Households with hard floors, rugs and pets want floors vacuumed and damp-wiped every day without being there, and they don't want to handle dust more than about once a month. They need a self-emptying robot vacuum: a robot that cleans by itself, with a dock that charges it and takes its dust. It works indoors among hair, grit, wet patches and loose cables. It has to get under sofas, cross door bars, stay off stairs and find its way home. The dock stands against a living-room wall. Owners do all routine care by hand, and a repairer should reach worn parts with a screwdriver.

It is a middle-priced product, so cost matters, but it must not feel cheap. Choice of processes and suppliers is open.

| Need | Target or limit |
|---|---|
| Volume | 60,000 sets a year |
| Robot's hard body | at most 380 mm across, 95 mm high |
| Mass, dry | robot at most 4 kg, set at most 8.5 kg |
| Carried water and dust | 0.4 kg, with at least 0.25 l of water |
| Suction of the robot's fan | 4,000 Pa |
| Driving speed | at least 0.3 m/s |
| Run at full suction | at least 45 min |
| Recharge | at most 8 h |
| Door bars | 15 mm |
| Dust kept in the dock | at least 2 l |
| Emptying vacuum | 20 kPa |
| Dock with robot parked, without mains plug | at most 430 mm wide, 550 mm deep, 340 mm high |
| Supply | 230 V, class II, at most 625 W, detachable lead with IEC 60320 C17 connector |
| Safety | a 12 mm test finger reaches no fan with the bin or the dust store out |

# The design

**What the limits leave**

I start with weight and drag. A robot of about 3.4 kg with 0.4 kg of water and dust weighs 37 N. On deep carpet I allow a third of that as drag, 12 N over two wheels. With a 68 mm tyre each wheel needs 6 N × 34 mm = 0.20 Nm, and more in bursts at a door bar.

Height decides where the lidar goes. The unit is 33.5 mm tall. On a deck whose top is at 74 mm it would reach 107.5 mm, over the 95 mm limit. So I sink it into the nose, where it looks out through a slit at the top of the dark bumper window. It sees about half the circle and has to turn the robot to look behind. The body comes out 345 mm across and 85 mm high.

Energy is next. At full suction the blower takes 45 W. Wheels, roller and side brush give 8 + 12 + 1.5 W at their motors' shafts, and at about 60 % efficiency draw 36 W. With 8.5 W for lidar, pump and electronics that is 90 W. Four 18650 cells hold about 37 Wh, which is 25 minutes. Eight cells, 14.4 V × 5.2 Ah = 75 Wh, give 50. They lie across the robot behind the caster, in a pocket open from below.

In the dock, the robot's tail backs in under the bag chamber, which saves floor depth. I consider putting the emptying fan above the bag. The bag's top is at 286 mm. Even with the chamber lowered by 28 mm onto the garage roof, a 98 mm fan motor would end at 356 mm, against a limit of 340. The fan therefore stands low behind the garage, beside the air duct, and the dock is 300 mm high.

**Wheels that pull and drop**

A 4 W motor at 6,000 rpm gives 6.4 mNm. One worm stage of 60:1 at about 40 % efficiency would leave 0.15 Nm, too little. Four spur stages, three of 14:38 and one of 12:36, also give 60:1. At 95 % each they deliver 0.31 Nm at 100 rpm, or 0.36 m/s.

The last stage carries the load. At a peak of 0.7 Nm its teeth see 0.7 / 0.0144 = 49 N. With module 0.8, 5 mm wide, that is about 35 MPa in nylon. The fast stages' module 0.5 and 3 mm width would see about 140 MPa there. The motor pinion and the first two step gears are acetal. The 6 mm steel axle runs in a 16 mm sintered bush.

The motor lies on the arm's pivot, so it hardly moves when the arm swings. The arm is 58.2 mm long and drops 26 degrees, 25.5 mm at the tyre. For 8 N at the tyre with the arm level the spring must pull 8 × 58.2 / 25.6 = 18 N. That pull stands 32 mm outboard of the carrier's plate, so a shelf with a window for the tyre closes the carrier into a frame between pivot and spring post.

Gear pins pressed into a moulded case never stand exactly at pitch. In the covers of the wheel and side brush gears one pin has a round hole and the other two have slots along the row. The top panel follows the same thinking: its three pegs stand in radial slots of the deck, which centre it however it shrinks.

**Getting dirt in, and out again**

A fixed roller would lose the floor in every dip. Mine hangs in a frame pivoted 59 mm ahead of it, and rides on the floor with 2.5 mm of sink and 5 mm of rise. A folded silicone sleeve joins frame and bin, so no seal slides as the frame floats. The 12 W motor gives 14 mNm, and a gear and a toothed belt of 5.8:1 make that about 0.07 Nm at 1,400 rpm, where I ask 0.06. The side brush has 54:1 and about 0.07 Nm for 0.05. Its bristles reach 55 mm past the body into corners.

Cleaning air passes a flap, the bin and its filter, then a side window to the blower. Emptying air leaves by a second flap at the tail, a port of 42 × 15 mm. The dock's rubber funnel, elbow and riser lead it up into the bag. The riser's smallest bore is 30 mm, 707 mm² against the port's 630, so it doesn't throttle the air.

The blower's window would admit a finger with the bin out, so five bars leave slots of 7.7 mm. Two bars over the dock fan's inlet leave gaps of 8 and 9 mm.

**Coming home**

Two infrared beams overlap on the dock's axis. Ribs centre the robot, and a wedge enters a V in the tank's tail to turn it square. The charging plates are 24 mm wide and the dock's leaves 10 mm, which forgives 7 mm either way. The supply gives 20 V and 1.2 A. The charger's 1 A fills 5.2 Ah in a little over five hours, plus the tail at constant voltage.

**Making it**

At 60,000 a year moulds pay for themselves, and nearly every hard piece is injection moulded. Ribs and hidden walls get about 0.6 degrees of draft, and side openings get slides. Most covers are ABS. The chassis, and the dock's housing round the mains, are flame-retardant PC-ABS. Windows are polycarbonate, tyres TPU. Flat seals and pads are die-cut, and axles are cold-headed and ground. I buy motors, fans, lidar, pump, battery, filter, bag, belt, bearings and power supply.

Wheel leads hang in bights, so a module can be drawn from its bay. Other harnesses run round the bays from plugs at the board's edge. The dock board has three mains plugs. Were they alike, a swap in repair could feed the board past its fuse, so they need coding ribs, a different set for each, and then each fits its own socket alone.

Wheel modules, roller frame, brush drive and bin are built aside. The chassis takes sensors, drives, blower, lidar and board. The wheel modules enter from below and are plugged in while the top is open. Housing, bumper and panel follow, with six screws from underneath. Battery, bottom cover, brush and bin come last.

For service, the bin leaves by a thumb latch, the roller behind a snap-on guard, the side brush by one screw and, with the bottom cover off, a wheel module by three, though its leads unplug at the main board, under the upper housing. The dock's clog window comes out from below.

**Check against the brief**

Three changes that I ask for, to the mop, the dock's lid plate and its mains plugs, aren't in the model that follows yet. They hold up the release.

- Volume: not shown. Moulding suits it, but cycle times and cavities must be worked out. Cost: not costed, and due before release.
- Robot size: met, 345 × 85 mm.
- Mass: met by estimate, 3.4 kg and 7.6 kg; to be weighed.
- Carried load: to be checked with the mop's lift. The tank now holds about 0.3 l, which leaves 0.1 kg for dust, and it must keep at least 0.25 l.
- Suction: not shown. The blower is rated at just 4,000 Pa, and its 50 mm wheel at 22,000 rpm reaches that only without losses (1.2 × 58² Pa). The supplier must prove it, or the wheel must turn faster.
- Speed: met, 0.36 m/s.
- Run: to be tested. With every motor at its rated power I expect about 50 min, a thin margin.
- Recharge: about 6 h expected; to be tested.
- Door bars: to be tested. The bumper clears 24 mm, and behind it the underside slopes from 21 down to 10 mm, but caster, roller guard and mop hang lower, and the tyres' grip decides.
- Dust: met, about 2.25 l inside the bag as it sits. For a month that allows 75 ml a day; a pet household's dust is to be measured.
- Emptying vacuum: to be tested. With the inlet blocked, the lid's inner plate carries about 520 N, and its strength is unproven: as a 142 mm strip its ribs see nearly 50 MPa, about ABS's yield, and it sags over 10 mm. It must be stiffened or tied to the outer lid.
- Dock: met, 383 wide and 490 deep with the brush's bristles, 300 high.
- Supply: the C18 inlet is met; for class II the dock's insulation distances must be worked out; the power is to be tested. The fan is rated at 600 W, so the controller switches the charging contacts off while it runs. Otherwise the 24 W supply's own losses can take the sum past the limit.
- Finger: met, widest gap 9 mm.
- Stairs: to be tested. Cliff sensors watch nose and flanks; the tail has none, so reversing must be kept to ground already crossed.
- Hair, grit, wet patches, cables, way home: to be tested.

Some weak spots stay open, the first above all. The mop doesn't lift, so owners take it off before carpet cleaning. That misses daily care of rugs and hard floors with nobody there, so the mop plate needs a motor-driven lift, worked by a carpet sensor. With only 1.5 mm free under the chassis floor, the plate must also shrink to the opening below the tank, and the lift's stroke, which may cost tank volume, has still to be worked out. A hard push brings the bumper's rim onto the deck just after its stops; that needs a load test, and stiffer stops if the deck takes the blow. The wheel carriers may creep about half a millimetre at the spring post, an estimate still to be tested. The upper housing is large and thin, and its warp must be checked on first shots.

design.py (build123d, millimetres) builds the pieces and their assembly, and ends with product, the parts list, where each made piece names the folder of its shop programs. Its other words: bodies: what moves as one, the first standing still; joins: how the copies of a body hold; joints: a tree, each at 0 in the pose drawn; stops: copies that meet at the end of a range; couples: gears, screws, belts and cables; rolls: how it runs on the floor; springs: their two ends; cables: drawn only; order: each copy with the way it comes from, and how far; show: about six seconds of the product at work; along: threaded on before the wire is fixed; bends: pressed aside as the other moves; limbs: a latch, tab or flap that bends as part of its piece; yearly: how many are made in a year; spec: the ratings, loads, sizes and flows of such a product; drives: what moves each axis; tools: tool points with their payload. Part 1 of 4:

FILE: design.py
"""Self-emptying robot vacuum, parked in its dock. The origin is on the floor under the robot's centre; the robot faces -y."""
import math

from build123d import *


SIDES = (1, -1)  # the robot's left, then its right
WALL = 2.0
DRAFT = 0.6  # ribs, posts and hidden walls
RIB = 1.4
SCREW = {"d": 2.9, "head": 5.5, "pilot": 2.3, "clear": 3.3, "boss": 5.6}  # thread-forming ST2.9
SMALL = {"d": 2.2, "head": 4.2, "pilot": 1.7, "clear": 2.5, "boss": 4.6}  # thread-forming ST2.2
PAN_HEADS = {2: (4, 1.6, 0.4), 2.5: (5, 2.1, 0.45), 3: (5.6, 2.4, 0.5)}  # ISO 7045: head, its height and the pitch; all with a locking patch

# Robot, outside
BODY_R, BODY_H = 172.5, 85
SKIRT_Z, SHOULDER_R, SHOULDER_Z = 24, 170, 79.5
RIDGE_R, LIP_R = 166, 160.5
BUMPER_ARC, HOUSING_ARC = 88.5, 90.5  # degrees from the nose
WINDOW_ARC, WINDOW_Z, WINDOW_T = 84, (30, 71.5), 2.2
WINDOW_TAB, WINDOW_TAB_Z = 1.2, (45, 57)  # the tab at each end of the window
SLIT_ARC, SLIT_Z = 70, 59.5
FIELD_ARC, FIELD_Z = 23, (35, 57)  # the docking sensors' fields in the window
BUMPER_T, STROKE, SWAY = 3.6, 4, 2  # the bumper gives backward and sideways
VENT_Z, VENT_PITCH, VENTS, VENT_Y = 32, 3.2, 12, (17, 78)
PANEL_R, PANEL_EDGE_Z, PANEL_Z, CROWN_R, PANEL_T = 159.8, 79, 81.3, 95, 2.4
ISLAND_X, ISLAND_Y, ISLAND_R, ISLAND_Z, MOAT, DISH = 33, (-19, 76), 22, 82, 6, 13
KEYS, KEY_D = [(-12.5, 6), (12.5, 6)], 11.5
SWITCH_H, KEY_PLAY = 5, 0.45  # 6 x 6 x 5 tactile switch
BRUSH_AT, BRUSH_R, BRUSH_ARM_R, BRUSH_POSE, BRUSH_ARMS = (-110, -96), 82, 43, 168, 3

# Robot, chassis and covers
FLOOR_Z, FLAT_R, RIM_R, RIM_Z = 10, 148, 170.6, 23.6
FLOOR_TOP, NOSE_R = FLOOR_Z + 2.5, BODY_R - STROKE - 0.5  # under the bumper the rim stands back by more than its stroke
DECK_Z, DECK_R = 72, 162.3
DECK_TOP = DECK_Z + WALL
TRAY_Z, FENCE_R, GUIDE_Z = 55, 160, 78
TOWERS = [(s * x, y) for x, y in ((40, -105), (156, -8), (95, 124)) for s in SIDES]
COVER_SCREWS, COVER_SEAT, COVER_Z = [(s * 48, y) for y in (-132, -45) for s in SIDES], 14, 7.5
BUMPER_PEGS, BUMPER_STOPS = [(0, -148), (150.5, -24), (-150.5, -24)], [s * x for x in (25, 111) for s in SIDES]
PEG_SLOT = (4.1, 4.9)  # width and length; the pegs stand in radial slots of the deck, which centre the top panel however it shrinks
SPRING_X, SPRING_Y, SPRING_Z = 40, (-143, -161), 46  # bumper springs
VANE_X, VANE_Y, SENSOR_Z = 92, -115, 51
FRONT_SENSORS = [(FIELD_ARC, 146), (-FIELD_ARC, 146), (-51, 146)]  # degrees and radius: two for docking, one for walls
REAR_SENSORS, REAR_SENSOR_Z = [(s * 78, 131) for s in SIDES], 66
CLIFFS, CLIFF_Z = [(0, -154, 0), (154, -32, 90), (-154, -32, 90)], 22
BATTERY_X, BATTERY_Y, BATTERY_ROOF, PACK = 69, (-96, -56), 50, (134, 37.6)  # pocket for eight 18650 cells
PACK_Z, PACK_PLUG, PACK_SOCKET, PACK_SOCKET_Z = FLOOR_Z + 0.6, (48, -91.25), (14, 6.5), (49, 56)  # the pack plugs in as it is pushed home
BOARD_AT, BOARD_SIZE = (0, -51, 58), (150, 70)
BOARD_HOLES = [(s * 62, y) for y in (-29, 4) for s in SIDES]
PLUGS = {"battery": (48, -35), "left nose": (29, -35), "lidar": (9, -35), "right nose": (-29, -35), "side brush": (-48, -35), "left wheel": (75, -12), "right wheel": (-75, -12), "left tail": (63, 35),
         "blower": (48, 35), "charge": (34, 35), "roller": (23, 35), "pump": (-17, 35), "keys": (-31, 35), "speaker": (-47, 35), "right tail": (-63, 35)}  # their mouths on the board's edge
KEY_BOARD_AT, KEY_BOARD_SIZE, KEY_BOARD_HOLES = (0, 18, DECK_TOP), (48, 44), [(-19, 4), (19, 4)]
ISLAND_SCREWS, KEY_LEAD = [(-17, 58), (17, 58)], (-8, 43.5)
LIDAR_Y, LIDAR_Z, LIDAR_FEET = -123, 37, [(s * x, y) for x, y in ((29, 9), (21, -22)) for s in SIDES]
CASTER_Y, CASTER_TRAIL, CASTER_D, CASTER_ROOF = -124, 6, 20, 25
CASTER_NOSE, CASTER_R, CASTER_BRIM = (5, 3), 20, FLOOR_Z + 0.5  # the fork is a cone from (r, z) up to its brim, and lifts the robot over sills
FAN_AT, FAN_Z, FAN_TOP, FAN_R = (105, 80), 24, 45, 32
FAN_FEET, FAN_BOSSES = [(-27, -24), (-27, 24), (-2, 36)], [(-22, 12), (16, -16)]
SPEAKER_AT, SPEAKER_D = (-108, 86), 28
CONTACT_ANGLE, CONTACT_R, CONTACT_SCREW_R, CONTACT_Z = 31, 171, 163.5, 27  # the charging plates, in degrees from the tail
CONTACT_W, CONTACT_H, CONTACT_T, CONTACT_BEND = 24, 16, 0.4, 1.5

# Gears, shared by the wheels and the brushes
MODULE, PINION_T, WHEEL_T, SHIFT, BACKLASH = 0.5, 14, 38, 0.3, 0.06
LAST_MODULE, LAST_PINION_T, LAST_WHEEL_T = 0.8, 12, 36
FACE, LAYER, LAST_FACE, PIN_D, PIN_SEAT, GEAR_BORE = 3, 3.3, 5, 2, 1.97, 2.15
STAGE = MODULE * (PINION_T + WHEEL_T) / 2
PIN_FLOOR = 0.6  # the gear pins stand in blind holes
PIN_SLOT = (PIN_D + 0.04, PIN_D + 0.5)  # width and length of their slots in the covers
WHEEL_MOTOR = {"d": 24.4, "length": 30.8, "boss": (6.4, 1.6), "shaft": (2, 5.5), "screw": 3, "holes": [(0, 8.5), (0, -8.5)]}  # size 370
BRUSH_MOTOR = {"d": 24.4, "length": 18.4, "boss": (6.2, 1.6), "shaft": (2, 5.5), "screw": 2, "holes": [(0, 8), (0, -8)]}  # size 310
ROLLER_CAN = {"d": 27.7, "length": 37.8, "boss": (10, 2.6), "shaft": (2.3, 5.8), "screw": 2.5, "holes": [(0, 8), (0, -8)]}  # size 385
AXLE_D, AXLE_SEAT, AXLE_HEAD, AXLE_JOURNAL, AXLE_TIP = 6, 6.008, (7, 5), 16.5, (5, 10)  # seat to m5; hexagons as (across flats, length)
AXLE_TAP, AXLE_WEB = (2.5, 4.3, 2.05, 5.4), 1.6  # thread, its depth, drill, its depth; the web that the screw clamps

# Wheel modules; their own z runs outward from the robot's middle, x from the pivot to the axle
TYRE_D, TYRE_W, RIM_D, TRACK, LUGS, TYRE_KEYS = 68, 18, 58, 230, 18, 6
ARM = 3 * STAGE + LAST_MODULE * (LAST_PINION_T + LAST_WHEEL_T) / 2
DROP, LEVER_R, LEVER_LEAN, STOP_R = 26, 26, 12, 19
CARRIER_W, CASE_W, COVER_W, HOOK_W = 102, 125, 142.6, 135.5
ARM_R, POST_D, POST_GROOVE = (14.5, 17.6), 7, 1.6  # the arm at pivot and axle; the spring's posts
GEARS_W = CASE_W + WALL + 0.3
SLEEVE_D, BUSH_D, BUSH_L = 28.4, 9, 16
CASE_SCREWS = [(x, s * y) for x, y in ((8, 12.2), (42, 13.4)) for s in SIDES]
ANCHOR, DROP_SENSOR = (87, 28), (26, 29)
SHELF_Y, SHELF_WINDOW, SWING_IN = (18.3, 20.7), (62, 131.2), 20  # the carrier's shelf; length and outer edge of its window; degrees that the arm hangs while the carrier goes on
EARS, EAR_Z, EAR_T = [(94, -80), (109, 44), (132, 44)], 16, 2.3  # three screws to a module
BAY_ROOF, TAIL_ROOF = 69.5, 52

# Side brush drive; its own x runs from the brush to the motor
BRUSH_TURN, BRUSH_CASE_Z, BRUSH_COVER_Z, BRUSH_EARS = -25, 19, 34.6, [(22, 16), (20, -16)]

# Roller frame; places are (y, z)
ROLLER, ROLLER_D, FRAME_X, FRAME_PIVOT = (14, 20), 40, 82, (-45, 48)
SINK, FLOAT = 2.5, 5  # the frame rides on the roller; degrees that it can sink into a dip and rise onto a rug
SLEEVE_SIZE, SLEEVE_Z, SLEEVE_WALL_Y = (46, 22.5), 46.75, (46.6, 49.2)  # the sleeve's bore, and the wall that holds its rear collar
TROUGH_R, MOUTH_Z, THROAT_X, THROAT_TOP, HOOK_X = 21.5, 6.5, 23, 59, 45
BELT_PITCH, BELT_TEETH, BELT_W, BELT_SPAN, DRIVE_ANGLE = 2.032, (14, 30), 4.8, 28, 157  # MXL belt of 50 teeth
FRAME_SCREWS, DRIVE_SCREWS, DRIVE_COVER_X = [(18, 46), (40.3, 20)], [(20, 16), (20, -16)], 94.8
VANES, VANE_TWIST = 6, 30
DOG, ROLLER_JOURNAL, ROLLER_TIP = 12, 6.3, 6  # the square that drives the roller, and its axle

# Bin and tank
UNIT_X, UNIT_Y, UNIT_R, TANK_Z, BIN_Z, BIN_TOP = 66, (50, 167), 170, 12.7, 38, 66
PORT_X, PORT_Z, FLAP_Z, BULKHEAD_Y, FLAP_SWING = 21, (42, 57), 62, 142, 72
DOOR_X, DOOR_Y, DOOR_T, DOOR_HINGE_Y, DOOR_SWING = (-59, 45), (60, 106), 1.8, 112.5, 165.8  # the opening in the bin's lid, and its door
VEE_Y, VEE_Z = 156, 33  # the notch in the tank's tail, which the dock's wedge enters
FILTER_X, FILTER_Y, OUTLET_Y, OUTLET_Z = (51, 60), (60, 122), (64, 118), (51, 63.5)
GRILLE_SLOTS, GRILLE_BAR = 6, 1.6  # in the fan duct's window
FILLER, PUMP_IN, PUMP_OUT, PLUG_AT = (46, 138), (-46, 122), (-46, 134), (128, 45)
MAGNETS, MAGNET_Z, MOP_Z, MOP_Y, MOP_R = [(s * 28, 105) for s in SIDES], TANK_Z + 1.2, 6, 58, 156
LATCH_Y, LATCH_Z, BARB_Y, LATCH_BEND = 136, 70.3, 156, 4.1
LATCH_KEY_X, LATCH_KEY_Y, LATCH_KEY_Z = 13, (161, 169), 82  # the latch's key stands in a notch of the rim

# Dock, outside. Rows: z, half width at the mouth and at WAIST_Y, front, back, front and rear corner radius
MOUTH_Y, WAIST_Y, SEAM_Z, DOCK_H, DOCK_WALL = 14, 200, 58, 300, 3.5
SHELL_ROWS = [
    (58, 191, 178, -152, 312, 106, 104),
    (80, 186.5, 175, -106, 311.5, 98, 103),
    (102, 180, 170, -58, 310, 90, 102.5),
    (124, 172.5, 164.5, -6, 308, 84, 102),
    (146, 164.5, 158, 44, 305, 83, 101),
    (168, 156, 151, 77, 302, 84, 100),
    (190, 146.5, 143, 93, 299, 85, 98),
    (212, 138, 135.5, 101, 296, 86, 95),
    (234, 130.5, 129, 106, 293, 86, 92),
    (256, 125, 124, 109.5, 290, 85.5, 89),
    (278, 121, 120.5, 112, 287, 85, 86.5),
    (300, 118.5, 118.5, 114, 284, 84, 84),
]
TUCK = [(1, 29), (2.5, 20), (6, 12.5), (13, 6), (21, 3.2), (30, 1.7), (39, 0.9), (48, 0.4), (58, 0)]  # z, and how far the base stands in from the seam
SHELL_RUN_OUT, TUCK_RUN_OUT = [(14, 198.5, 183.5, -244, 314, 122, 106), (36, 195, 181, -198, 313, 114, 105)], [(68, -0.3), (78, -0.6)]  # both skins run on past the seam, and are trimmed there
ARCH = [(183, 58), (180, 74), (173, 91), (161, 105), (144, 116), (122, 122.5), (95, 125), (50, 125.5)]  # the mouth's edge, x and z
FASCIA_Z, BAR_Z, BAR_SIZE = 101, 114, (82, 4.6)
NECK_Y, NECK_X, NECK_R = 199, 34, 83.3  # the lid's oval: its middle, half its straight, and its radius
NOTCH_W, NOTCH_Z, PILL_Z, PILL_SIZE = 18, 254, 274, (7.5, 24)
HOLE_D, HOLE_Y, HOLE_Z, HOLE_PITCH, HOLE_GRID = 3, 180, 21, (7, 3.4), (10, 10)  # exhaust holes: columns and rows
SEAM_GAP, DOCK_TOWERS = 0.6, [(s * x, y) for x, y in ((177, 66), (172, 152)) for s in SIDES]
LID_SCREW_R, LID_FIELD_R, LID_Z = 77, 64, 290
BAG_X, BAG_W, BAG_Z, COLLAR_SIZE, RING_Z, RING_D = (-92, 52), 128, (151, 286), (80, 118), 236, (32, 44)
COLLAR_SLIT = (22, 3, 12)  # two slits free the collar's grip: from its middle, width, depth

# Dock, inside
SOLE_Z, SOLE_TOP, GARAGE_R, LEDGE_Z, DOCK_T = 1, 3, 183, 280, 3.4
CHAMBER_R, CHAMBER_T, CHAMBER_Z, CHAMBER_TOP = 73.4, 3, 136, 288
RISER_AT, RISER_BORE, ELBOW_Z, ELBOW_TOP, ELBOW_Y = (82, 205), 31, 38, 62, 187
CLOG_SCREWS, SPIGOT_Y = [(12, 228), (56, 228), (60, 182)], 171.5
ELBOW_EARS, INLET_EARS = [(-8, 231.5), (82, 231.5), (82, 178.5)], [(48, 186), (48, 224), (78, 175.5), (78, 234.5)]
HOOD_X, COLLAR_X, COLLAR_Z, BAG_SWITCH = 62, 55.8, 164, (57.5, 195, 154)
MOTOR_AT, MOTOR_Z, CUP_Z = (-62, 240), 30.6, 20
CUP_FEET, CUP_BOSSES = [(0, 33), (29, -16), (-29, -16)], [(60, 6), (-28, -54)]
LINER_POSTS, SCREEN_AT, SCREEN_D, SUCTION_AT = [(s * 38, 146) for s in SIDES], (-48, 222), 66, (-57, 233)
SCREEN_FOAM_T, SCREEN_FIN, FIN_PITCH, BAG_REST = 5, (8, 1.2), 15, BAG_Z[0] - 0.6  # the bag lies on the floor's ribs and the screen's fins
DOCK_BOARD_AT, DOCK_BOARD_SIZE = (53, 266, 10), (100, 54)
DOCK_BOARD_HOLES = [(s * 45, t * 22) for t in SIDES for s in SIDES]
DOCK_PLUGS = {"mains": (-31, 19), "fan": (14, 19), "supply": (30, 19), "20 V": (33, -22), "contacts": (21, -22), "light": (6, -22), "bag": (-9, -22), "beacons": (-24, -22)}
LIGHT_BOARD_AT, LIGHT_BOARD_SIZE, LIGHT_BOARD_HOLES = (0, 33, 109), (90, 18), [(-40, 3), (40, 3)]
SUPPLY_AT, SUPPLY_HOLES = (130, 203, 10), [(0, -36), (0, 36)]
INLET_AT, INLET_Y, INLET_DEPTH = (-12, 32), 305, 22
INLET_FLANGE, INLET_CUTOUT, INLET_HOLES = (50, 22, 3), (27.6, 19.8), [(20, 0), (-20, 0)]  # IEC 60320 C18
BEACONS, BEACON_Z, BEAM_X = [(s * 5, 202) for s in SIDES], 68, (4.5, 14)  # a left and a right beam; they overlap on the dock's axis
LEAF_R, LEAF_Z, LEAF_SLOT, PAD_X = 196, 10, 12, 153
NEST_R, NEST_ANGLES, NEST_Z = BODY_R - 0.13, (40, 60), 34  # ribs that centre and stop the robot, in degrees from its tail
FEET = [(s * x, y) for x, y in ((150, 34), (130, 150), (85, 268)) for s in SIDES]

PLANES = {"x": (Plane.YZ, 1), "y": (Plane.XZ, -1), "z": (Plane.XY, 1)}


# Sketches
def poly(points, r=0):
    turn = sum(a[0] * b[1] - b[0] * a[1] for a, b in zip(points, [*points[1:], points[0]]))
    face = Face(Wire.make_polygon([(x, y, 0) for x, y in (points if turn > 0 else points[::-1])]))
    return face.fillet_2d(r, face.vertices()) if r else face


def rect(x0, x1, y0, y1, r=0):
    return poly([(x0, y0), (x1, y0), (x1, y1), (x0, y1)], r)


def around(at, w, h, r=0):
    return rect(at[0] - w / 2, at[0] + w / 2, at[1] - h / 2, at[1] + h / 2, r)


def disc(at, d):
    return Face(Wire.make_circle(d / 2, Plane((at[0], at[1], 0))))


def discs(spots, d):
    return [disc(at, d) for at in spots]


def toward(at, length, angle):
    return at[0] + length * math.cos(math.radians(angle)), at[1] + length * math.sin(math.radians(angle))


def shifted(spots, by, angle=0):
    return [toward(toward(by, x, angle), y, angle + 90) for x, y in spots]


def link(a, ra, b, rb=None):
    """The outline round two circles: a slot, an oval or a gear case."""
    rb = rb or ra
    way, spread = math.degrees(math.atan2(b[1] - a[1], b[0] - a[0])), math.degrees(math.acos((ra - rb) / math.dist(a, b)))
    p, q = [toward(a, ra, way + t) for t in (spread, 180, -spread)], [toward(b, rb, way + t) for t in (-spread, 0, spread)]
    return Face(Wire([Edge.make_three_point_arc(*p), Edge.make_line(p[2], q[0]), Edge.make_three_point_arc(*q), Edge.make_line(q[2], p[0])]))


def slot(at, width, length, angle=0):
    half = (length - width) / 2
    return link(toward(at, -half, angle), width / 2, toward(at, half, angle))


def hexagon(flats):
    return poly([toward((0, 0), flats / math.sqrt(3), 60 * k) for k in range(6)])


def grown(face, by):
    return Face(face.outer_wire().offset_2d(by, kind=Kind.INTERSECTION))


def merged(first, *others):
    return first.fuse(*others).clean().faces()[0]


def handed(points, side):
    return [(side * x, y) for x, y in points]


def patterned(face, count):
    return [face.rotate(Axis.Z, 360 * k / count) for k in range(count)]


def teeth(module, count, shift, phase=0.0):
    """An involute spur gear, 20 degrees, with a tooth on +x at phase 0."""
    pitch, pressure = module * count / 2, math.radians(20)
    base, tip, root = pitch * math.cos(pressure), pitch + module * (1 + shift), pitch - module * (1.25 - shift)
    involute = lambda angle: math.tan(angle) - angle
    thick = (module * (math.pi / 2 + 2 * shift * math.tan(pressure)) - BACKLASH) / (2 * pitch) + involute(pressure)
    half = lambda r: math.degrees(thick - involute(math.acos(min(base / r, 1))))
    radii, edges = (root, (max(root, base) + tip) / 2, tip), []
    for k in range(count):
        middle = 360 * (k + phase) / count
        rise, fall = ([toward((0, 0), r, middle + s * half(r)) for r in radii] for s in (-1, 1))
        edges += [Edge.make_three_point_arc(*rise), Edge.make_line(rise[2], fall[2]), Edge.make_three_point_arc(*fall[::-1])]
        edges.append(Edge.make_line(fall[0], toward((0, 0), root, middle + 360 / count - half(root))))
    return Face(Wire(edges))


# Features
def pad(sketch, start, end, draft=DRAFT, axis="z", mode=Mode.ADD):
    """Extrudes a sketch from start to end along an axis, narrowing by the draft. Sketches along x are (y, z), along y (x, z)."""
    plane, sense = PLANES[axis]
    way = plane.z_dir * math.copysign(1, sense * (end - start))
    faces = [plane.offset(sense * start) * face for face in (sketch if isinstance(sketch, list) else [sketch])]
    return extrude([face if face.normal_at().dot(way) > 0 else -face for face in faces], abs(end - start), taper=draft, mode=mode)


def cut(sketch, start, end, draft=DRAFT, axis="z"):
    return pad(sketch, start, end, draft, axis, Mode.SUBTRACT)


def prism(sketch, start, end, draft=0, axis="z"):
    return pad(sketch, start, end, draft, axis, Mode.PRIVATE)


def turned(profile, arc=None, mode=Mode.ADD):
    """Revolves (r, z) points or a face about z; arc gives the angles from the nose between which it runs."""
    face = Plane.XZ * (profile if isinstance(profile, Face) else poly(profile))
    return revolve(face.rotate(Axis.Z, arc[0] - 90) if arc else face, Axis.Z, arc[1] - arc[0] if arc else 360, mode=mode)


def bosses(spots, screw, top, root, depth=None, axis="z", draft=0):
    """Screw bosses from their root up to top, cored for a thread-forming screw."""
    pad(discs(spots, screw["boss"] + 2 * abs(top - root) * math.tan(math.radians(DRAFT))), root, top, axis=axis)
    cut(discs(spots, screw["pilot"]), top, top + math.copysign(depth or min(abs(top - root), 10), root - top), draft, axis)


def holes(spots, d, start, end, axis="z"):
    cut(discs(spots, d), start, end, 0, axis)


def seat(at, d, start, end):
    """A bore through a boss that grips between two heights, and is drafted out from there."""
    holes([at], d, start, end)
    cut(disc(at, d), start, start - 10, -DRAFT)
    cut(disc(at, d), end, end + 10, -DRAFT)


def pockets(sketch, mouth, roof, wall=WALL):
    """Boxes that stand on a floor and are open through it."""
    pad([grown(face, wall) for face in sketch], mouth, roof + math.copysign(wall, roof - mouth))
    cut(sketch, mouth, roof)


def side_r(z):
    return BODY_R - (BODY_R - SHOULDER_R) * (z - SKIRT_Z) / (SHOULDER_Z - SKIRT_Z)


def on_rim(angle, r):
    return toward((0, 0), r, angle - 90)


def at_contacts(r):
    return [on_rim(180 - s * CONTACT_ANGLE, r) for s in SIDES]


def along_contacts(r0, r1, t0, t1):
    """A rectangle on the radius of each charging contact."""
    return [rect(r0, r1, t0, t1).rotate(Axis.Z, 90 - s * CONTACT_ANGLE) for s in SIDES]


def band(inner, outer, z0, z1, flare=0.0):
    """A section of the robot's leaning side, between two depths under its skin; flare widens it outward."""
    return [(side_r(z0) - inner, z0), (side_r(z0) - outer, z0 - flare), (side_r(z1) - outer, z1 + flare), (side_r(z1) - inner, z1)]


def inside_skin(depth):
    return turned([(0, -40), (side_r(-40) - depth, -40), (side_r(140) - depth, 140), (0, 140)], mode=Mode.PRIVATE)


# Robot: chassis and covers
def bowl(lift=0.0):
    """All that lies above the robot's chamfered underside."""
    return turned([(0, FLOOR_Z + lift), (FLAT_R, FLOOR_Z + lift), (RIM_R, RIM_Z - 1.2 + lift), (RIM_R + 0.03, RIM_Z + lift), (RIM_R + 0.03, 100), (0, 100)], mode=Mode.PRIVATE)


def bay_outline(side):
    return poly(handed([(101, -75.8), (136, -75.8), (145.5, -73.6), (147.4, -60), (147.4, 39.6), (101, 39.6)], side), 2)


def tail_outline(side):
    return poly(handed([(88.3, -75.8), (104, -75.8), (104, -40.5), (88.3, -40.5)], side))


def ear_outlines(side):
    return [poly(handed(p, side)) for p in ([(88.3, -85.5), (106, -85.5), (106, -74), (88.3, -74)], [(101, 38), (140, 38), (140, 49.5), (101, 49.5)])]


def wheel_bays():
    """The room for each wheel module: sketches and their roofs."""
    return [([bay_outline(s) for s in SIDES], BAY_ROOF), ([tail_outline(s) for s in SIDES], TAIL_ROOF), ([e for s in SIDES for e in ear_outlines(s)], EAR_Z)]


def cliff_outlines(w, h):
    return [around((x, y), *((h, w) if turn else (w, h))) for x, y, turn in CLIFFS]


def sleeve_outline(by):
    return around((0, SLEEVE_Z), SLEEVE_SIZE[0] + 2 * by, SLEEVE_SIZE[1] + 2 * by, 2.5 + by)


def sleeve_notch(top):
    """The half of the sleeve's seat that opens toward the height top."""
    half = SLEEVE_SIZE[0] / 2 + 1.5
    return prism(merged(sleeve_outline(1.5), poly([(-half, SLEEVE_Z), (half, SLEEVE_Z), (half, top), (-half, top)])), SLEEVE_WALL_Y[0] - 1, SLEEVE_WALL_Y[1] + 0.1, 0, "y")


def make_chassis():
    root, rise = FLOOR_Z + 1, (RIM_Z - 1.2 - FLOOR_Z) / (RIM_R - FLAT_R)
    battery, caster = rect(-BATTERY_X, BATTERY_X, *BATTERY_Y, 2), (0, CASTER_Y)
    notches = [(s * x, w) for x, w in ((SPRING_X, 14), (FENCE_R * math.sin(math.radians(FIELD_ARC)), 17), (VANE_X, 15)) for s in SIDES] + [(-123, 14)]
    with BuildPart() as part:
        turned([(0, FLOOR_Z), (RIM_R + 1, FLOOR_Z), (RIM_R + 1, RIM_Z), (FLAT_R - 0.5 + (RIM_Z - FLOOR_TOP) / rise, RIM_Z), (FLAT_R - 0.5, FLOOR_TOP), (0, FLOOR_TOP)])
        # Fence behind the bumper, notched for springs and sensors
        turned([(FENCE_R - 1.3, root), (FENCE_R + 1.3, root), (FENCE_R + 0.8, TRAY_Z), (FENCE_R - 0.8, TRAY_Z)], (-63, 63))
        cut([rect(x - w / 2, x + w / 2, -170, -85) for x, w in notches], TRAY_Z, 39.5, 2)
        stops = prism([around((x, -math.sqrt(FENCE_R**2 - x**2) - 6), 3, 12) for x in BUMPER_STOPS], root, TRAY_Z, DRAFT)
        add(stops.intersect(Pos(0, STROKE + 0.05) * inside_skin(BUMPER_T)))
        # Wheel bays, battery box, caster well, screw towers and cliff sensor pockets
        for sketch, roof in wheel_bays():
            pad([grown(face, WALL) for face in sketch], FLOOR_Z, roof + WALL)
        pockets([battery], FLOOR_Z, BATTERY_ROOF)
        pockets([disc(caster, 42)], FLOOR_Z, CASTER_ROOF)
        pad(disc(caster, 8.4), CASTER_ROOF + 1, CASTER_ROOF + 9)
        pockets(discs(TOWERS, 7.4), FLOOR_Z, TRAY_Z - WALL)
        pockets(discs(COVER_SCREWS, 10.4), FLOOR_Z, COVER_SEAT)
        pad(cliff_outlines(23.6, 11.6), root, CLIFF_Z + 8)
        # Walls of the bin's bay, the cheeks that carry the roller frame, ribs
        pad([poly(handed([(UNIT_X + 0.4, 47.6), (UNIT_X + 2.8, 47.6), (UNIT_X + 2.8, 152), (UNIT_X + 0.4, 152)], s)) for s in SIDES], root, 46)
        pad(rect(-UNIT_X - 1, UNIT_X + 1, *SLEEVE_WALL_Y), root, 46)
        add(sleeve_notch(BODY_H), mode=Mode.SUBTRACT)
        pad([around((s * 48, UNIT_Y[0] - 0.75), 38, 2) for s in SIDES], root, 17)
        pad([around((s * (FRAME_X - 2), FRAME_PIVOT[0] - 1), 3.2, 13) for s in SIDES], root, FRAME_PIVOT[1] + 4)
        pad([poly(handed([(70, -57), (71.6, -58.2), (80.8, -51.6), (79.2, -50.4)], s)) for s in SIDES], root, 40)
        pad([around((x, -36), RIB, 37) for x in (-26, 0, 26)] + [around((s * 104, 104), 72, RIB) for s in SIDES] + [around((104, -100), 76, RIB)], root, 16)
        pad([around((s * x, y), RIB, length) for x, y, length in ((30, -150, 16), (64, -120, 44)) for s in SIDES] + [around((s * 110, 116), 84, RIB) for s in SIDES] + [around((-110, 62), 84, RIB), around((0, -26), 150, RIB)], root, 17)
        pad(disc(SPEAKER_AT, SPEAKER_D + 3.4), root, 15)
        pad(along_contacts(CONTACT_R - 5, CONTACT_R - 2.4, -10, 10), root, CONTACT_Z)
        # Bosses
        bosses(COVER_SCREWS, SCREW, COVER_SEAT + 10, COVER_SEAT + 1, 0.1)
        bosses([at for s in SIDES for at in handed(EARS, s)], SCREW, EAR_Z + 10, EAR_Z + 1, 0.1)
        bosses(shifted(LIDAR_FEET, (0, LIDAR_Y)), SMALL, LIDAR_Z, root)
        bosses(shifted(BOARD_HOLES[:2], BOARD_AT), SMALL, BOARD_AT[2], BATTERY_ROOF + 1, 6.4)
        bosses(shifted(BOARD_HOLES[2:], BOARD_AT), SMALL, BOARD_AT[2], root)
        bosses(shifted(BRUSH_EARS, BRUSH_AT, BRUSH_TURN), SMALL, BRUSH_COVER_Z - WALL, root)
        bosses(shifted(FAN_FEET, FAN_AT), SMALL, FAN_Z - 2, root, 7)
        bosses(at_contacts(CONTACT_SCREW_R), SMALL, CONTACT_Z, root, 6.7)
        add(bowl(), mode=Mode.INTERSECT)
        turned(rect(NOSE_R, RIM_R + 1, FLOOR_Z, RIM_Z), (-BUMPER_ARC, BUMPER_ARC), Mode.SUBTRACT)
        # Openings
        for sketch, roof in wheel_bays():
            cut(sketch, FLOOR_Z, roof)
        cut([poly(handed([(89.5, -66), (108, -66), (108, -46), (89.5, -46)], s)) for s in SIDES], TAIL_ROOF - 0.5, DECK_Z, -1)
        pad([around((x, sum(BATTERY_Y) / 2 + s * (PACK[1] / 2 + 1)), RIB, 2) for x in (-34, 0, 34) for s in SIDES] + [around((s * (PACK[0] / 2 + 1.5), sum(BATTERY_Y) / 2), 3, RIB) for s in SIDES], BATTERY_ROOF + 1, FLOOR_TOP + 2)
        pad([around((s * (CASE_W + 3), 0), *size) for s in SIDES for size in ((5, 2.4), (2, 20))], BAY_ROOF + 1, TYRE_D / 2 + ARM_R[1])  # the wheel arms' upper stops
        pad([disc(handed(EARS, s)[2], 7) for s in SIDES], EAR_Z + 1, EAR_Z - 0.24, 0)
        cut(rect(-92, 98.6, -17, SLEEVE_WALL_Y[0], 3), FLOOR_Z, FLOOR_TOP + 0.5, 0)
        cut(poly([(-58, 62), (58, 62), (58, 132), (UNIT_X + 0.4, 132), (UNIT_X + 0.4, 180), (-UNIT_X - 0.4, 180), (-UNIT_X - 0.4, 132), (-58, 132)]), FLOOR_Z - 1, RIM_Z + 1, -DRAFT)
        cut(around((-UNIT_X - 2, PLUG_AT[0]), 8, 12.1), PLUG_AT[1] - 3, 47, -DRAFT)
        cut(cliff_outlines(20, 8), CLIFF_Z, CLIFF_Z + 9, -DRAFT)
        cut(cliff_outlines(17, 5.6), CLIFF_Z, FLOOR_Z, -1)
        cut([link(FRAME_PIVOT, 1.6, (FRAME_PIVOT[0], FRAME_PIVOT[1] + 6), 1.8)], -FRAME_X - 1, -FRAME_X + 5, 0, "x")
        cut([link(FRAME_PIVOT, 1.6, (FRAME_PIVOT[0], FRAME_PIVOT[1] + 6), 1.8)], FRAME_X + 1, FRAME_X - 5, 0, "x")
        cut(around(PACK_PLUG, *PACK_SOCKET, 2), BATTERY_ROOF, BATTERY_ROOF + 3, 0)
        cut(disc(BRUSH_AT, 12), FLOOR_Z - 1, BRUSH_CASE_Z, -DRAFT)
        cut(disc(SPEAKER_AT, SPEAKER_D), FLOOR_TOP, 16, 0)
        holes([SPEAKER_AT] + [toward(SPEAKER_AT, 5.2 * ring, 60 * k / ring) for ring in (1, 2) for k in range(6 * ring)], 3.5, FLOOR_Z, FLOOR_TOP)
        holes([caster], 4.2, CASTER_ROOF, CASTER_ROOF + 10)
        holes(TOWERS, SCREW["clear"], TRAY_Z - WALL, TRAY_Z)
        holes(COVER_SCREWS, SCREW["pilot"], COVER_SEAT, COVER_SEAT + 11)
        holes([at for s in SIDES for at in handed(EARS, s)], SCREW["pilot"], EAR_Z - 1, EAR_Z + 11)
    return part.part


def make_bottom_cover():
    with BuildPart() as part:
        pad(poly([(-100, -18.5), (100, -18.5), (100, -74), (84, -88), (84, -112), (52, -141), (-52, -141), (-84, -112), (-84, -88), (-100, -74)], 4), FLOOR_Z, COVER_Z, 55)
        cut(link((0, CASTER_Y), CASTER_R + 1.5, (0, -160)), FLOOR_Z, COVER_Z, -55)
        pad(discs(COVER_SCREWS, 10), FLOOR_Z - 1, COVER_SEAT)
        cut(discs(COVER_SCREWS, 6.6), COVER_Z, COVER_SEAT - WALL)
        holes(COVER_SCREWS, SCREW["clear"], COVER_SEAT - WALL, COVER_SEAT)
        pad([around((x, sum(BATTERY_Y) / 2), RIB, 36) for x in (-50, -17, 17, 50)], FLOOR_Z - 1, FLOOR_Z + 0.6, 0)
    return part.part


def rim_outline(foot):
    """The robot's side from its foot up over the raised rim, down to the lip."""
    return [(side_r(foot), foot), (SHOULDER_R, SHOULDER_Z), (169.3, 81.8), (168, 83.8), (RIDGE_R, BODY_H), (164.6, 84.6), (LIP_R, 81)]


def rim_section(foot, inner):
    outer = rim_outline(foot)
    edges = [Edge.make_line(*outer[:2]), Edge.make_spline(outer[1:5])]
    rest = outer[4:] + inner + outer[:1]
    return Face(Wire(edges + [Edge.make_line(a, b) for a, b in zip(rest, rest[1:])]))


def vent_slots(side):
    rows = [(VENT_Z + k * VENT_PITCH, 8 * (2 * k / (VENTS - 1) - 1) ** 2) for k in range(VENTS)]
    return prism([link((VENT_Y[0] + back, z), 0.8, (VENT_Y[1] - back, z)) for z, back in rows], side * 148, side * 176, 0, "x")


def rear_windows():
    """The bin's opening, the charging contacts' notches and the docking sensors' eyes."""
    notches = [rect(-UNIT_X - 1.2, UNIT_X + 1.2, 15, DECK_Z)] + [rect(x - CONTACT_W / 2, x + CONTACT_W / 2, 17, CONTACT_Z + CONTACT_H + 1.5, 2) for x, _ in at_contacts(CONTACT_R)]
    eyes = [link((x - math.copysign(5, x), REAR_SENSOR_Z - 5), 3, (x + math.copysign(1, x), REAR_SENSOR_Z - 5)) for x, _ in REAR_SENSORS]
    return prism(notches, 134, 176, 0, "y").fuse(prism(eyes, 141, 176, 0, "y"))


# Each housing screw clamps chassis and upper housing, and the front two also the lidar tray, to a boss of the top panel: spots, the boss's foot and its root
CUP_WALL = 1.6
PANEL_BOSSES = [(TOWERS[:2], TRAY_Z + WALL + CUP_WALL, 79), (TOWERS[2:], TRAY_Z + CUP_WALL, 78)]


def make_upper_housing():
    wall, rear, back = 2.8, (HOUSING_ARC, 360 - HOUSING_ARC), BUMPER_T + SWAY + 0.4
    throat = shifted([(ROLLER[0] + TROUGH_R + WALL - FRAME_PIVOT[0], THROAT_TOP + WALL - FRAME_PIVOT[1])], FRAME_PIVOT, FLOAT)[0]
    with BuildPart() as part:
        turned(rim_section(RIM_Z, [(LIP_R - 0.2, DECK_Z), (side_r(DECK_Z) - wall, DECK_Z), (side_r(RIM_Z) - wall, RIM_Z)]), rear)
        for arc in ((rear[0] + 1, 174), (186, rear[1] - 1)):
            turned([(163, DECK_Z), (side_r(DECK_Z) - wall, DECK_Z), (166.9, 80.5), (165.8, 82.2), (163.2, 79.8)], arc, Mode.SUBTRACT)
        cut(rect(-LATCH_KEY_X - 2, LATCH_KEY_X + 2, BARB_Y, 180), DECK_Z, BODY_H + 1, -DRAFT)
        pad(disc((0, 0), 2 * DECK_R), DECK_Z, DECK_TOP, 0)
        cut([rect(-20, 20, -DECK_R, 0.3 - DECK_R), rect(-LATCH_KEY_X - 2, LATCH_KEY_X + 2, LATCH_KEY_Y[0] - 0.6, 180)], DECK_Z, DECK_TOP, 0)
        # Strips that back the gap at the bumper's ends
        for arc, step in (((85, 91.3), (90.5, 91.3)), ((-91.3, -85), (-91.3, -90.5))):
            turned([(side_r(RIM_Z) - back - 1.8, RIM_Z), (side_r(RIM_Z) - back, RIM_Z), (side_r(DECK_TOP) - back, DECK_TOP), (DECK_R - 1, DECK_TOP), (DECK_R - 1, DECK_Z), (side_r(DECK_Z) - back - 1.8, DECK_Z)], arc)
            turned(band(back + 0.4, 1, RIM_Z, DECK_TOP), step)
        add([vent_slots(s) for s in SIDES] + [rear_windows()], mode=Mode.SUBTRACT)
        for spots, foot, _ in PANEL_BOSSES:
            pockets(discs(spots, 6.5), DECK_TOP, foot, CUP_WALL)
            holes(spots, SCREW["clear"], foot, foot - CUP_WALL)
        bosses(REAR_SENSORS, SMALL, REAR_SENSOR_Z, DECK_Z + 1, 6.5)
        pad(discs(shifted(KEY_BOARD_HOLES, KEY_BOARD_AT), SMALL["boss"]), DECK_Z + 1, DECK_Z - 4)
        holes(shifted(KEY_BOARD_HOLES, KEY_BOARD_AT), SMALL["pilot"], DECK_Z - 4, DECK_TOP)
        pad(rect(-31, 31, *SLEEVE_WALL_Y), DECK_Z + 1, SLEEVE_Z + 0.25)
        add(sleeve_notch(0), mode=Mode.SUBTRACT)
        # Fingers that close the roller frame's bearings, its upper stop, and ribs
        pad([around((s * (FRAME_X - 2), FRAME_PIVOT[0]), 2.4, 3.3) for s in SIDES], DECK_Z + 1, FRAME_PIVOT[1] + 1.7)
        pad([around((s * (FRAME_X - 2), FRAME_PIVOT[0]), 2.0, 12) for s in SIDES], DECK_Z + 1, FRAME_PIVOT[1] + 4.4)
        pad(around((0, throat[0]), 16, 2), DECK_Z + 1, throat[1] + 0.03)
        pad([around((s * 40, -128), RIB, 38) for s in SIDES] + [around((s * 60, 20), RIB, 54) for s in SIDES], DECK_Z + 1, DECK_Z - 2)
        cut([slot((x, y), *PEG_SLOT, math.degrees(math.atan2(y, x))) for x, y in BUMPER_PEGS], DECK_Z, DECK_TOP, 0)
        holes(ISLAND_SCREWS, SMALL["clear"], DECK_Z, DECK_TOP)
        cut([rect(-9, 9, BARB_Y - 8, BARB_Y + 0.3), around(KEY_LEAD, 26, 6, 2)], DECK_Z, DECK_TOP, 0)
    return part.part


def island_outline(by=0.0):
    return rect(-ISLAND_X - by, ISLAND_X + by, ISLAND_Y[0] - by, ISLAND_Y[1] + by, ISLAND_R + by)


def make_top_panel():
    crown = lambda drop: Edge.make_tangent_arc((CROWN_R, PANEL_Z - drop), (1, 0), (PANEL_R, PANEL_EDGE_Z - drop))
    line = lambda *points: [Edge.make_line(a, b) for a, b in zip(points, points[1:])]
    section = [crown(0), crown(PANEL_T), *line((PANEL_R, PANEL_EDGE_Z), (PANEL_R, PANEL_EDGE_Z - PANEL_T)), *line((CROWN_R, PANEL_Z), (0, PANEL_Z), (0, PANEL_Z - PANEL_T), (CROWN_R, PANEL_Z - PANEL_T))]
    dish = [(MOAT - 0.5, GUIDE_Z + 1.1), (MOAT + DISH * 0.35, PANEL_Z - 0.8), (MOAT + DISH, PANEL_Z + 0.05)]
    with BuildPart() as part:
        turned(Face(Wire(section)))
        pad(island_outline(MOAT + 6), PANEL_Z - PANEL_T, GUIDE_Z, 60)
        loft([Pos(0, 0, z) * island_outline(by) for by, z in dish], mode=Mode.SUBTRACT)
        cut(island_outline(MOAT), GUIDE_Z - 1, PANEL_Z, 0)
        for r in (114, 133):
            turned([(r - 0.6, DECK_TOP), (r + 0.6, DECK_TOP), (r + 0.7, PANEL_EDGE_Z + 0.5), (r - 0.7, PANEL_EDGE_Z + 0.5)])
        pad(discs(BUMPER_PEGS, 4), PANEL_EDGE_Z - 0.5, DECK_Z + 0.2, 0)
        for spots, foot, root in PANEL_BOSSES:
            bosses(spots, SCREW, foot, root, root - foot - 1.5)
    return part.part


def make_island():
    with BuildPart() as part:
        pad(island_outline(), GUIDE_Z, ISLAND_Z, 3)
        fillet(part.edges().group_by(Axis.Z)[-1], 1.2)
        cut(island_outline(-1.8), GUIDE_Z, ISLAND_Z - 1.6, 3)
        bosses(ISLAND_SCREWS, SMALL, DECK_TOP, ISLAND_Z - 1, 6.2)
        holes(KEYS, KEY_D + 0.8, GUIDE_Z, ISLAND_Z)
    return part.part


def make_light_guide():
    with BuildPart() as part:
        pad(island_outline(MOAT + 2), GUIDE_Z - 1.8, GUIDE_Z, 0)
        pad(island_outline(-1), GUIDE_Z - 1.8, DECK_TOP, 0)
        cut(island_outline(-3), GUIDE_Z, DECK_TOP, 1)
    return part.part


def make_keypad():
    mat = ISLAND_Z - 1.6
    with BuildPart() as part:
        pad(link(KEYS[0], 9.5, KEYS[1]), mat - 0.8, mat, 0)
        pad(discs(KEYS, KEY_D), mat, ISLAND_Z + 0.1, 2)
        cut(discs(KEYS, 7.6), mat - 0.8, DECK_TOP + 1.2 + SWITCH_H + KEY_PLAY, 2)
        pad([around((x, KEYS[0][1]), 1.8, 8) for x in (-19.2, 0, 19.2)], mat - 0.8, DECK_TOP + 1.2, 2)
    return part.part


def bumper_slots():
    """The windows in which the top panel's pegs float. A knock from the side runs down a ramp of 45 degrees, and so moves that side back."""
    nose, *flanks = BUMPER_PEGS
    play, rear = 2.15, -STROKE - 0.4
    ramped = [(0, 0), (SWAY, -SWAY), (SWAY, rear), (-SWAY, rear), (-SWAY, 0)]
    paths = [shifted(handed(ramped, side), at) for side, at in zip(SIDES, flanks)] + [shifted([(s * (SWAY + 1), y) for s, y in ((1, 0), (1, rear), (-1, rear), (-1, 0))], nose)]
    windows = [grown(poly(path), play) for path in paths]
    return prism([window.fillet_2d(1.5, window.vertices()) for window in windows], -40, DECK_TOP + 4)


def sensor_field(angle, by=0.0):
    """A trapezoid on the robot's side, as (x, z)."""
    return poly([(on_rim(angle + s * half, BODY_R - 1)[0] + s * by, z + t * by) for s, half, z, t in ((-1, 5.8, FIELD_Z[0], -1), (1, 5.8, FIELD_Z[0], -1), (1, 3, FIELD_Z[1], 1), (-1, 3, FIELD_Z[1], 1))], 1)


def slit(section, arc):
    """An opening round the nose whose ends run straight back."""
    return turned(section, (-90, 90), Mode.PRIVATE).intersect(prism(around((0, 0), 2 * on_rim(arc, side_r(SLIT_Z))[0], 400), 0, BODY_H))


def window_band(section, by):
    """A section swept round the window's arc, and on into the tabs at its ends."""
    end, (low, high) = on_rim(WINDOW_ARC, BODY_R - 1)[1] + by, WINDOW_TAB_Z
    tabbed = merged(rect(-200, end, 0, BODY_H), poly([(end, low - by - 0.3), (end + WINDOW_TAB, low - by), (end + WINDOW_TAB, high + by), (end, high + by + 0.3)]))
    return turned(section, (-90, 90), Mode.PRIVATE).intersect(prism(tabbed, -200, 200, 0, "x"))

def make_bumper():
    tab_z, eye = DECK_TOP + 1.4, (55.5, WINDOW_Z[1] - 0.9)
    foot = [(side_r(79.7) - BUMPER_T, 79.7), (side_r(SKIRT_Z) - BUMPER_T, SKIRT_Z + 0.3), (side_r(SKIRT_Z) - 2.9, SKIRT_Z)]
    seats = [(s * SPRING_X, SPRING_Z) for s in SIDES]
    with BuildPart() as part:
        # Slotted tabs, spring seats and the vanes for the light barriers
        pad(around((0, tab_z), 40, 2.2), -170, -142, axis="y")
        pad([around((s * 157, tab_z), 27, 2.6) for s in SIDES], -90, -17, 0.52, "y")
        pad(discs(seats, 7), -168, SPRING_Y[1], axis="y")
        pad(discs(seats, 4.6), SPRING_Y[1], SPRING_Y[1] + 4, 3, "y")
        pad([around((s * VANE_X, SENSOR_Z - 5), 7, 1.8) for s in SIDES], -146, VANE_Y - 12, axis="y")
        add(inside_skin(BUMPER_T - 0.6), mode=Mode.INTERSECT)
        turned(rim_section(SKIRT_Z + 0.5, [(LIP_R, 80.4)] + foot), (-BUMPER_ARC, BUMPER_ARC))
        # The window's bed, and the openings for the lidar and the sensors
        add(window_band(band(WINDOW_T, -0.5, WINDOW_Z[0] + 0.3, WINDOW_Z[1] - 0.3, 0.4), 0.05), mode=Mode.SUBTRACT)
        add(slit(band(BUMPER_T + 0.5, 1, *eye), SLIT_ARC + 1), mode=Mode.SUBTRACT)
        add(turned(band(BUMPER_T - 0.2, 1, *eye), (-90, 90), Mode.PRIVATE).intersect(prism(poly([(-200, 50), (-46.5, 50), (-42, 75), (-200, 75)]), -200, 200, 0, "x")), mode=Mode.SUBTRACT)
        cut([around((on_rim(angle, 168)[0], SENSOR_Z - 5), 12, 12, 2) for angle, _ in FRONT_SENSORS], -172, -95, 0, "y")
        add(bumper_slots(), mode=Mode.SUBTRACT)
    return part.part


def make_window():
    with BuildPart() as part:
        add(window_band(band(WINDOW_T, 0, WINDOW_Z[0] + 0.4, WINDOW_Z[1] - 0.4, 0.3), -0.05))
        add(slit([(165, SLIT_Z - 0.6), (174, SLIT_Z + 0.3), (174, 75), (165, 75)], SLIT_ARC), mode=Mode.SUBTRACT)
        add(prism([sensor_field(s * FIELD_ARC) for s in SIDES], -175, -140, 0, "y").cut(inside_skin(0.4)), mode=Mode.SUBTRACT)
    return part.part


def tray_pegs():
    return prism(discs([(s * SPRING_X, SPRING_Z) for s in SIDES], 4.6), SPRING_Y[0] + 0.5, SPRING_Y[0] - 5, 3, "y")


def make_lidar_tray():
    half = [(180, -180), (180, -78.5), (114, -78.5), (46, -105.5), (46, -100)]
    plan, screen = poly(half + handed(half[::-1], -1)), [(24.6, -118.3), (118, -82.1), (117.4, -80.6), (24.6, -116.6)]
    with BuildPart() as part:
        pad(disc((0, 0), 2 * DECK_R), TRAY_Z, TRAY_Z + WALL, 0)
        pad(plan, TRAY_Z, TRAY_Z + WALL, 0, mode=Mode.INTERSECT)
        cut(around((0, LIDAR_Y + 12), 48, 72, 23.9), TRAY_Z, TRAY_Z + WALL, 0)
        pad([poly(handed(screen, s)) for s in SIDES], TRAY_Z + WALL, DECK_Z - 2.4)
        pad([around((s * SPRING_X, SPRING_Y[0] + 1), 10, 2.2) for s in SIDES], TRAY_Z, SPRING_Z - 4.5)
        pad([around((s * SPRING_X, SPRING_Y[0] + 6), RIB, 10) for s in SIDES], TRAY_Z, SPRING_Z - 2)
        add(tray_pegs())
        bosses([on_rim(*at) for at in FRONT_SENSORS] + [(s * VANE_X, VANE_Y) for s in SIDES], SMALL, SENSOR_Z, TRAY_Z + 1, 5.3)
        holes(TOWERS[:2], SCREW["clear"], TRAY_Z, TRAY_Z + WALL)
    return part.part


def make_board(size, spots, thickness):
    with BuildPart() as part:
        pad(around((0, 0), *size, 3), 0, thickness, 0)
        holes(spots, 2.7, 0, thickness)
    return part.part


def make_main_board():
    return make_board(BOARD_SIZE, BOARD_HOLES, 1.6)


def make_key_board():
    return make_board(KEY_BOARD_SIZE, KEY_BOARD_HOLES, 1.2)


def make_coil(outer, wire, length):
    with BuildPart() as part:
        turned(rect(outer / 2 - wire, outer / 2, 0, length))
    return part.part


BUMPER_COIL = (6, 0.5, SPRING_Y[0] - SPRING_Y[1] - 0.05)  # outside, wire, fitted length


def make_bumper_spring():
    return make_coil(*BUMPER_COIL)


def strip(path, thickness, radius):
    """The section of a bent strip whose middle follows the path."""
    middle = Wire.make_polygon([(x, y, 0) for x, y in path], close=False)
    middle = middle.fillet_2d(radius + thickness / 2, [v for v in middle.vertices() if min(math.dist((v.X, v.Y), end) for end in (path[0], path[-1])) > 0.01])
    skins = [middle.offset_2d(thickness / 2, side=side, closed=False) for side in (Side.LEFT, Side.RIGHT)]
    ends = [Edge.make_line(*(min((skin @ 0, skin @ 1), key=lambda p: math.dist((p.X, p.Y), end)) for skin in skins)) for end in (path[0], path[-1])]
    return Face(Wire([*skins[0].edges(), *skins[1].edges(), *ends]))


CONTACT_REACH = CONTACT_R - CONTACT_SCREW_R - CONTACT_T / 2
CONTACT_PATH = [(-4, CONTACT_T / 2), (CONTACT_REACH, CONTACT_T / 2), (CONTACT_REACH, CONTACT_H)]


def make_charge_contact():
    with BuildPart() as part:
        pad(strip(CONTACT_PATH, CONTACT_T, CONTACT_BEND), -CONTACT_W / 2, CONTACT_W / 2, 0, "x")
        holes([(0, 0)], SMALL["clear"], 0, CONTACT_T)
    return part.part


def duct_outline(by=0.0):
    face = poly([(UNIT_X + 3, 57), (130, 57), (130, 92), (84, 124), (UNIT_X + 3, 124)], 4)
    return grown(face, by) if by else face


def outlet_window(x0, x1):
    return prism(rect(*OUTLET_Y, *OUTLET_Z, 2), x0, x1, 0, "x")


def duct_grille(x0, x1):
    """Its bars keep fingers from the blower while the bin is out."""
    pitch = (OUTLET_Y[1] - OUTLET_Y[0] + GRILLE_BAR) / GRILLE_SLOTS
    return prism([rect(OUTLET_Y[0] + k * pitch, OUTLET_Y[0] + (k + 1) * pitch - GRILLE_BAR, *OUTLET_Z, 2) for k in range(GRILLE_SLOTS)], x0, x1, 0, "x")


def make_fan_duct():
    with BuildPart() as part:
        pad(duct_outline(), DECK_Z - 1.4, FAN_TOP + 2)
        cut(duct_outline(-WALL), DECK_Z - 1.4, FAN_TOP + 4)
        holes([FAN_AT], 32.4, FAN_TOP, FAN_TOP + 5)
        holes(shifted(FAN_BOSSES, FAN_AT), SMALL["clear"], FAN_TOP, FAN_TOP + 5)
        add(duct_grille(UNIT_X, UNIT_X + 6), mode=Mode.SUBTRACT)
    return part.part


def make_gasket(sketch, thickness, openings=()):
    with BuildPart() as part:
        pad(sketch, 0, thickness, 0)
        if openings:
            cut(list(openings), 0, thickness, 0)
    return part.part


# Pieces cut from soft sheet: outline, thickness, openings
GASKETS = {
    "duct pad": (duct_outline(), 2, []),
    "duct seal": (rect(OUTLET_Y[0] - 4, OUTLET_Y[1] + 4, OUTLET_Z[0] - 4, OUTLET_Z[1] + 4, 3), 4, [rect(*OUTLET_Y, *OUTLET_Z, 2)]),
    "inlet ring": (disc((0, 0), 39), 3, [disc((0, 0), 32)]),
    "exhaust foam": (around((0, 0), 22, 21, 1), 6, []),
    "battery pad": (around((0, 0), 80, 24, 2), 3, []),
    "felt seal": (disc((0, 0), 14), 1, [disc((0, 0), 7)]),
    "scraper": (around((0, 0), 150, MOUTH_Z, 0.5), 1, []),
}


def make_duct_pad():
    return make_gasket(*GASKETS["duct pad"])


def make_duct_seal():
    return make_gasket(*GASKETS["duct seal"])


def make_inlet_ring():
    return make_gasket(*GASKETS["inlet ring"])


def make_exhaust_foam():
    return make_gasket(*GASKETS["exhaust foam"])


def make_battery_pad():
    return make_gasket(*GASKETS["battery pad"])


def make_felt_seal():
    return make_gasket(*GASKETS["felt seal"])


def make_scraper():
    return make_gasket(*GASKETS["scraper"])


# Gears and axles
def make_pinion(motor=WHEEL_MOTOR):
    """It is pressed onto the motor's knurled shaft."""
    with BuildPart() as part:
        pad(teeth(MODULE, PINION_T, SHIFT), 0, FACE, 0)
        holes([(0, 0)], motor["shaft"][0] - 0.06, 0, FACE)
    return part.part


def make_roller_pinion():
    return make_pinion(ROLLER_CAN)


def make_step_gear(module=MODULE, count=PINION_T, face=FACE):
    with BuildPart() as part:
        pad(teeth(MODULE, WHEEL_T, -SHIFT, 0.5), 0, FACE, 0)
        if module == MODULE:
            turned([(5.4, FACE), (5.5, FACE - 1.2), (7.2, FACE - 1.2), (7.3, FACE)], mode=Mode.SUBTRACT)
        pad(teeth(module, count, SHIFT), FACE, LAYER + face, 0)
        holes([(0, 0)], GEAR_BORE, 0, LAYER + face)
    return part.part


def make_last_step_gear():
    return make_step_gear(LAST_MODULE, LAST_PINION_T, LAST_FACE)


def make_output_gear():
    with BuildPart() as part:
        pad(teeth(LAST_MODULE, LAST_WHEEL_T, -SHIFT, 0.5), 0, LAST_FACE, 0)
        turned([(6.2, LAST_FACE), (6.3, 2.2), (10.8, 2.2), (10.9, LAST_FACE)], mode=Mode.SUBTRACT)
        cut(hexagon(AXLE_HEAD[0] - 0.05), 0, LAST_FACE, 0)
    return part.part


def make_axle(journal=AXLE_JOURNAL, tip=AXLE_TIP[1]):
    """Its origin is the shoulder under the head."""
    end, (thread, tapped, drill, drilled) = -journal - tip, AXLE_TAP
    with BuildPart() as part:
        pad(hexagon(AXLE_HEAD[0]), 0, AXLE_HEAD[1], 0)
        pad(disc((0, 0), AXLE_SEAT), 0, -journal, 0)
        pad(hexagon(AXLE_TIP[0]), -journal, end, 0)
        holes([(0, 0)], thread, end, end + tapped)
        holes([(0, 0)], drill, end, end + drilled)
    return part.part


def make_roller_axle():
    return make_axle(ROLLER_JOURNAL, ROLLER_TIP)


def make_axle_bush():
    with BuildPart() as part:
        turned(rect(AXLE_D / 2 + 0.025, BUSH_D / 2 + 0.025, 0, BUSH_L))
        chamfer(part.edges().filter_by(GeomType.CIRCLE), 0.3)
    return part.part


# Wheel modules
AXLE_W = GEARS_W + 3 * LAYER  # the output gear's inner face
GEAR_PINS = [(k * STAGE, 0) for k in (1, 2, 3)]
HOOK = toward((0, 0), LEVER_R, 90 + LEVER_LEAN)


def arm_outline(by=0.0):
    return link((0, 0), ARM_R[0] + by, (ARM, 0), ARM_R[1] + by)


def turned_over(side):
    if side < 0:
        mirror(about=Plane.XZ, mode=Mode.REPLACE)


def spring_post(at, root):
    """The spring's hook lies in the groove between the post's shoulder and a screwed-on washer."""
    shoulder, top = HOOK_W - POST_GROOVE / 2, HOOK_W + POST_GROOVE / 2
    pad(disc(at, POST_D + 2 * (shoulder - 3 - root) * math.tan(math.radians(DRAFT))), root, shoulder)
    pad(disc(at, 5), shoulder, top)
    cut(disc(at, SMALL["pilot"]), top, top - 7, 0.52)


def motor_seat(motor, at, start, end, angle=0, axis="z"):
    holes([at], motor["boss"][0] + 0.2, start, end, axis)
    holes(shifted(motor["holes"], at, angle), motor["screw"] + 0.3, start, end, axis)


def pin_sockets(locating, start, end):
    """One gear pin locates a cover in a round hole; the others stand in slots along their row."""
    cut([disc(pin, PIN_SLOT[0]) if pin == locating else slot(pin, *PIN_SLOT) for pin in GEAR_PINS], start, end, 0)


def make_arm_case(side):
    lean, floor = 90 + LEVER_LEAN, CASE_W + WALL
    lever = poly(shifted([(12, -4), (29, -4), (29, -9.5), (33.5, -9.5), (33.5, -2), (29, 4), (12, 7)], (0, 0), lean), 1)
    with BuildPart() as part:
        pad(arm_outline(), CASE_W, COVER_W)
        pad(lever, CASE_W, floor, 0)
        pad(poly(shifted([(12, -3.8), (LEVER_R, -3.8), (LEVER_R, 3.8), (12, 6.6)], (0, 0), lean)), floor, floor + 2.5)
        cut(arm_outline(-1.7), floor, COVER_W, -DRAFT)
        spring_post(HOOK, floor)
        pad(disc((0, 0), SLEEVE_D), CASE_W, CARRIER_W - 5.5, 0.52)
        cut(disc((0, 0), 24.5), CASE_W, CARRIER_W - 6, -0.52)
        pad(disc((ARM, 0), 13), CASE_W, AXLE_W - 0.15)
        pad(disc((ARM, 0), 13), CASE_W, AXLE_W - BUSH_L)
        seat((ARM, 0), BUSH_D, CASE_W + 2, CASE_W + 6)
        for k, pin in enumerate(GEAR_PINS):
            pad(disc(pin, 4.8), floor - 1, GEARS_W + k * LAYER - 0.1)
        holes(GEAR_PINS, PIN_SEAT, CASE_W + PIN_FLOOR, CASE_W + 4.5)
        cut(discs(GEAR_PINS, PIN_SEAT), CASE_W + 4.5, COVER_W, -0.52)
        bosses(CASE_SCREWS, SMALL, COVER_W, floor, 8.5, draft=0.52)
        motor_seat(WHEEL_MOTOR, (0, 0), CASE_W, floor)
        turned_over(side)
    return part.part


def make_arm_cover():
    with BuildPart() as part:
        pad(arm_outline(-0.15), COVER_W, COVER_W + 1.8, 1)
        for k, pin in enumerate(GEAR_PINS[:2]):
            pad(disc(pin, 4.8), COVER_W, GEARS_W + (k + 1) * LAYER + FACE + 0.15)
        pad(discs([GEAR_PINS[2], (ARM, 0)], 4.8), COVER_W, COVER_W - 0.25, 0)
        pin_sockets(GEAR_PINS[0], GEARS_W, COVER_W + 1.8 - PIN_FLOOR)
        holes(CASE_SCREWS, SMALL["clear"], COVER_W, COVER_W + 2)
    return part.part


def ear_holes(side):
    """The three screw holes of a wheel carrier, in its own frame."""
    low = EAR_Z - TYRE_D / 2
    spots, seat = [(y + ARM, w) for w, y in EARS], side * (low - EAR_T)
    return prism(discs(spots, SCREW["clear"]), side * (low + 0.5), seat, 0, "y").fuse(prism(discs(spots, 6), seat, side * (low - 40), 0, "y"))


def shelf_window(side):
    """The opening in a wheel carrier's shelf for the tyre and the arm's upper stop, in its own frame."""
    length, edge = SHELF_WINDOW
    return prism(rect(ARM - length / 2, ARM + length / 2, CARRIER_W + WALL - 0.1, edge), side * SHELF_Y[1], side * (EAR_Z - TYRE_D / 2 - 40), -DRAFT, "y")
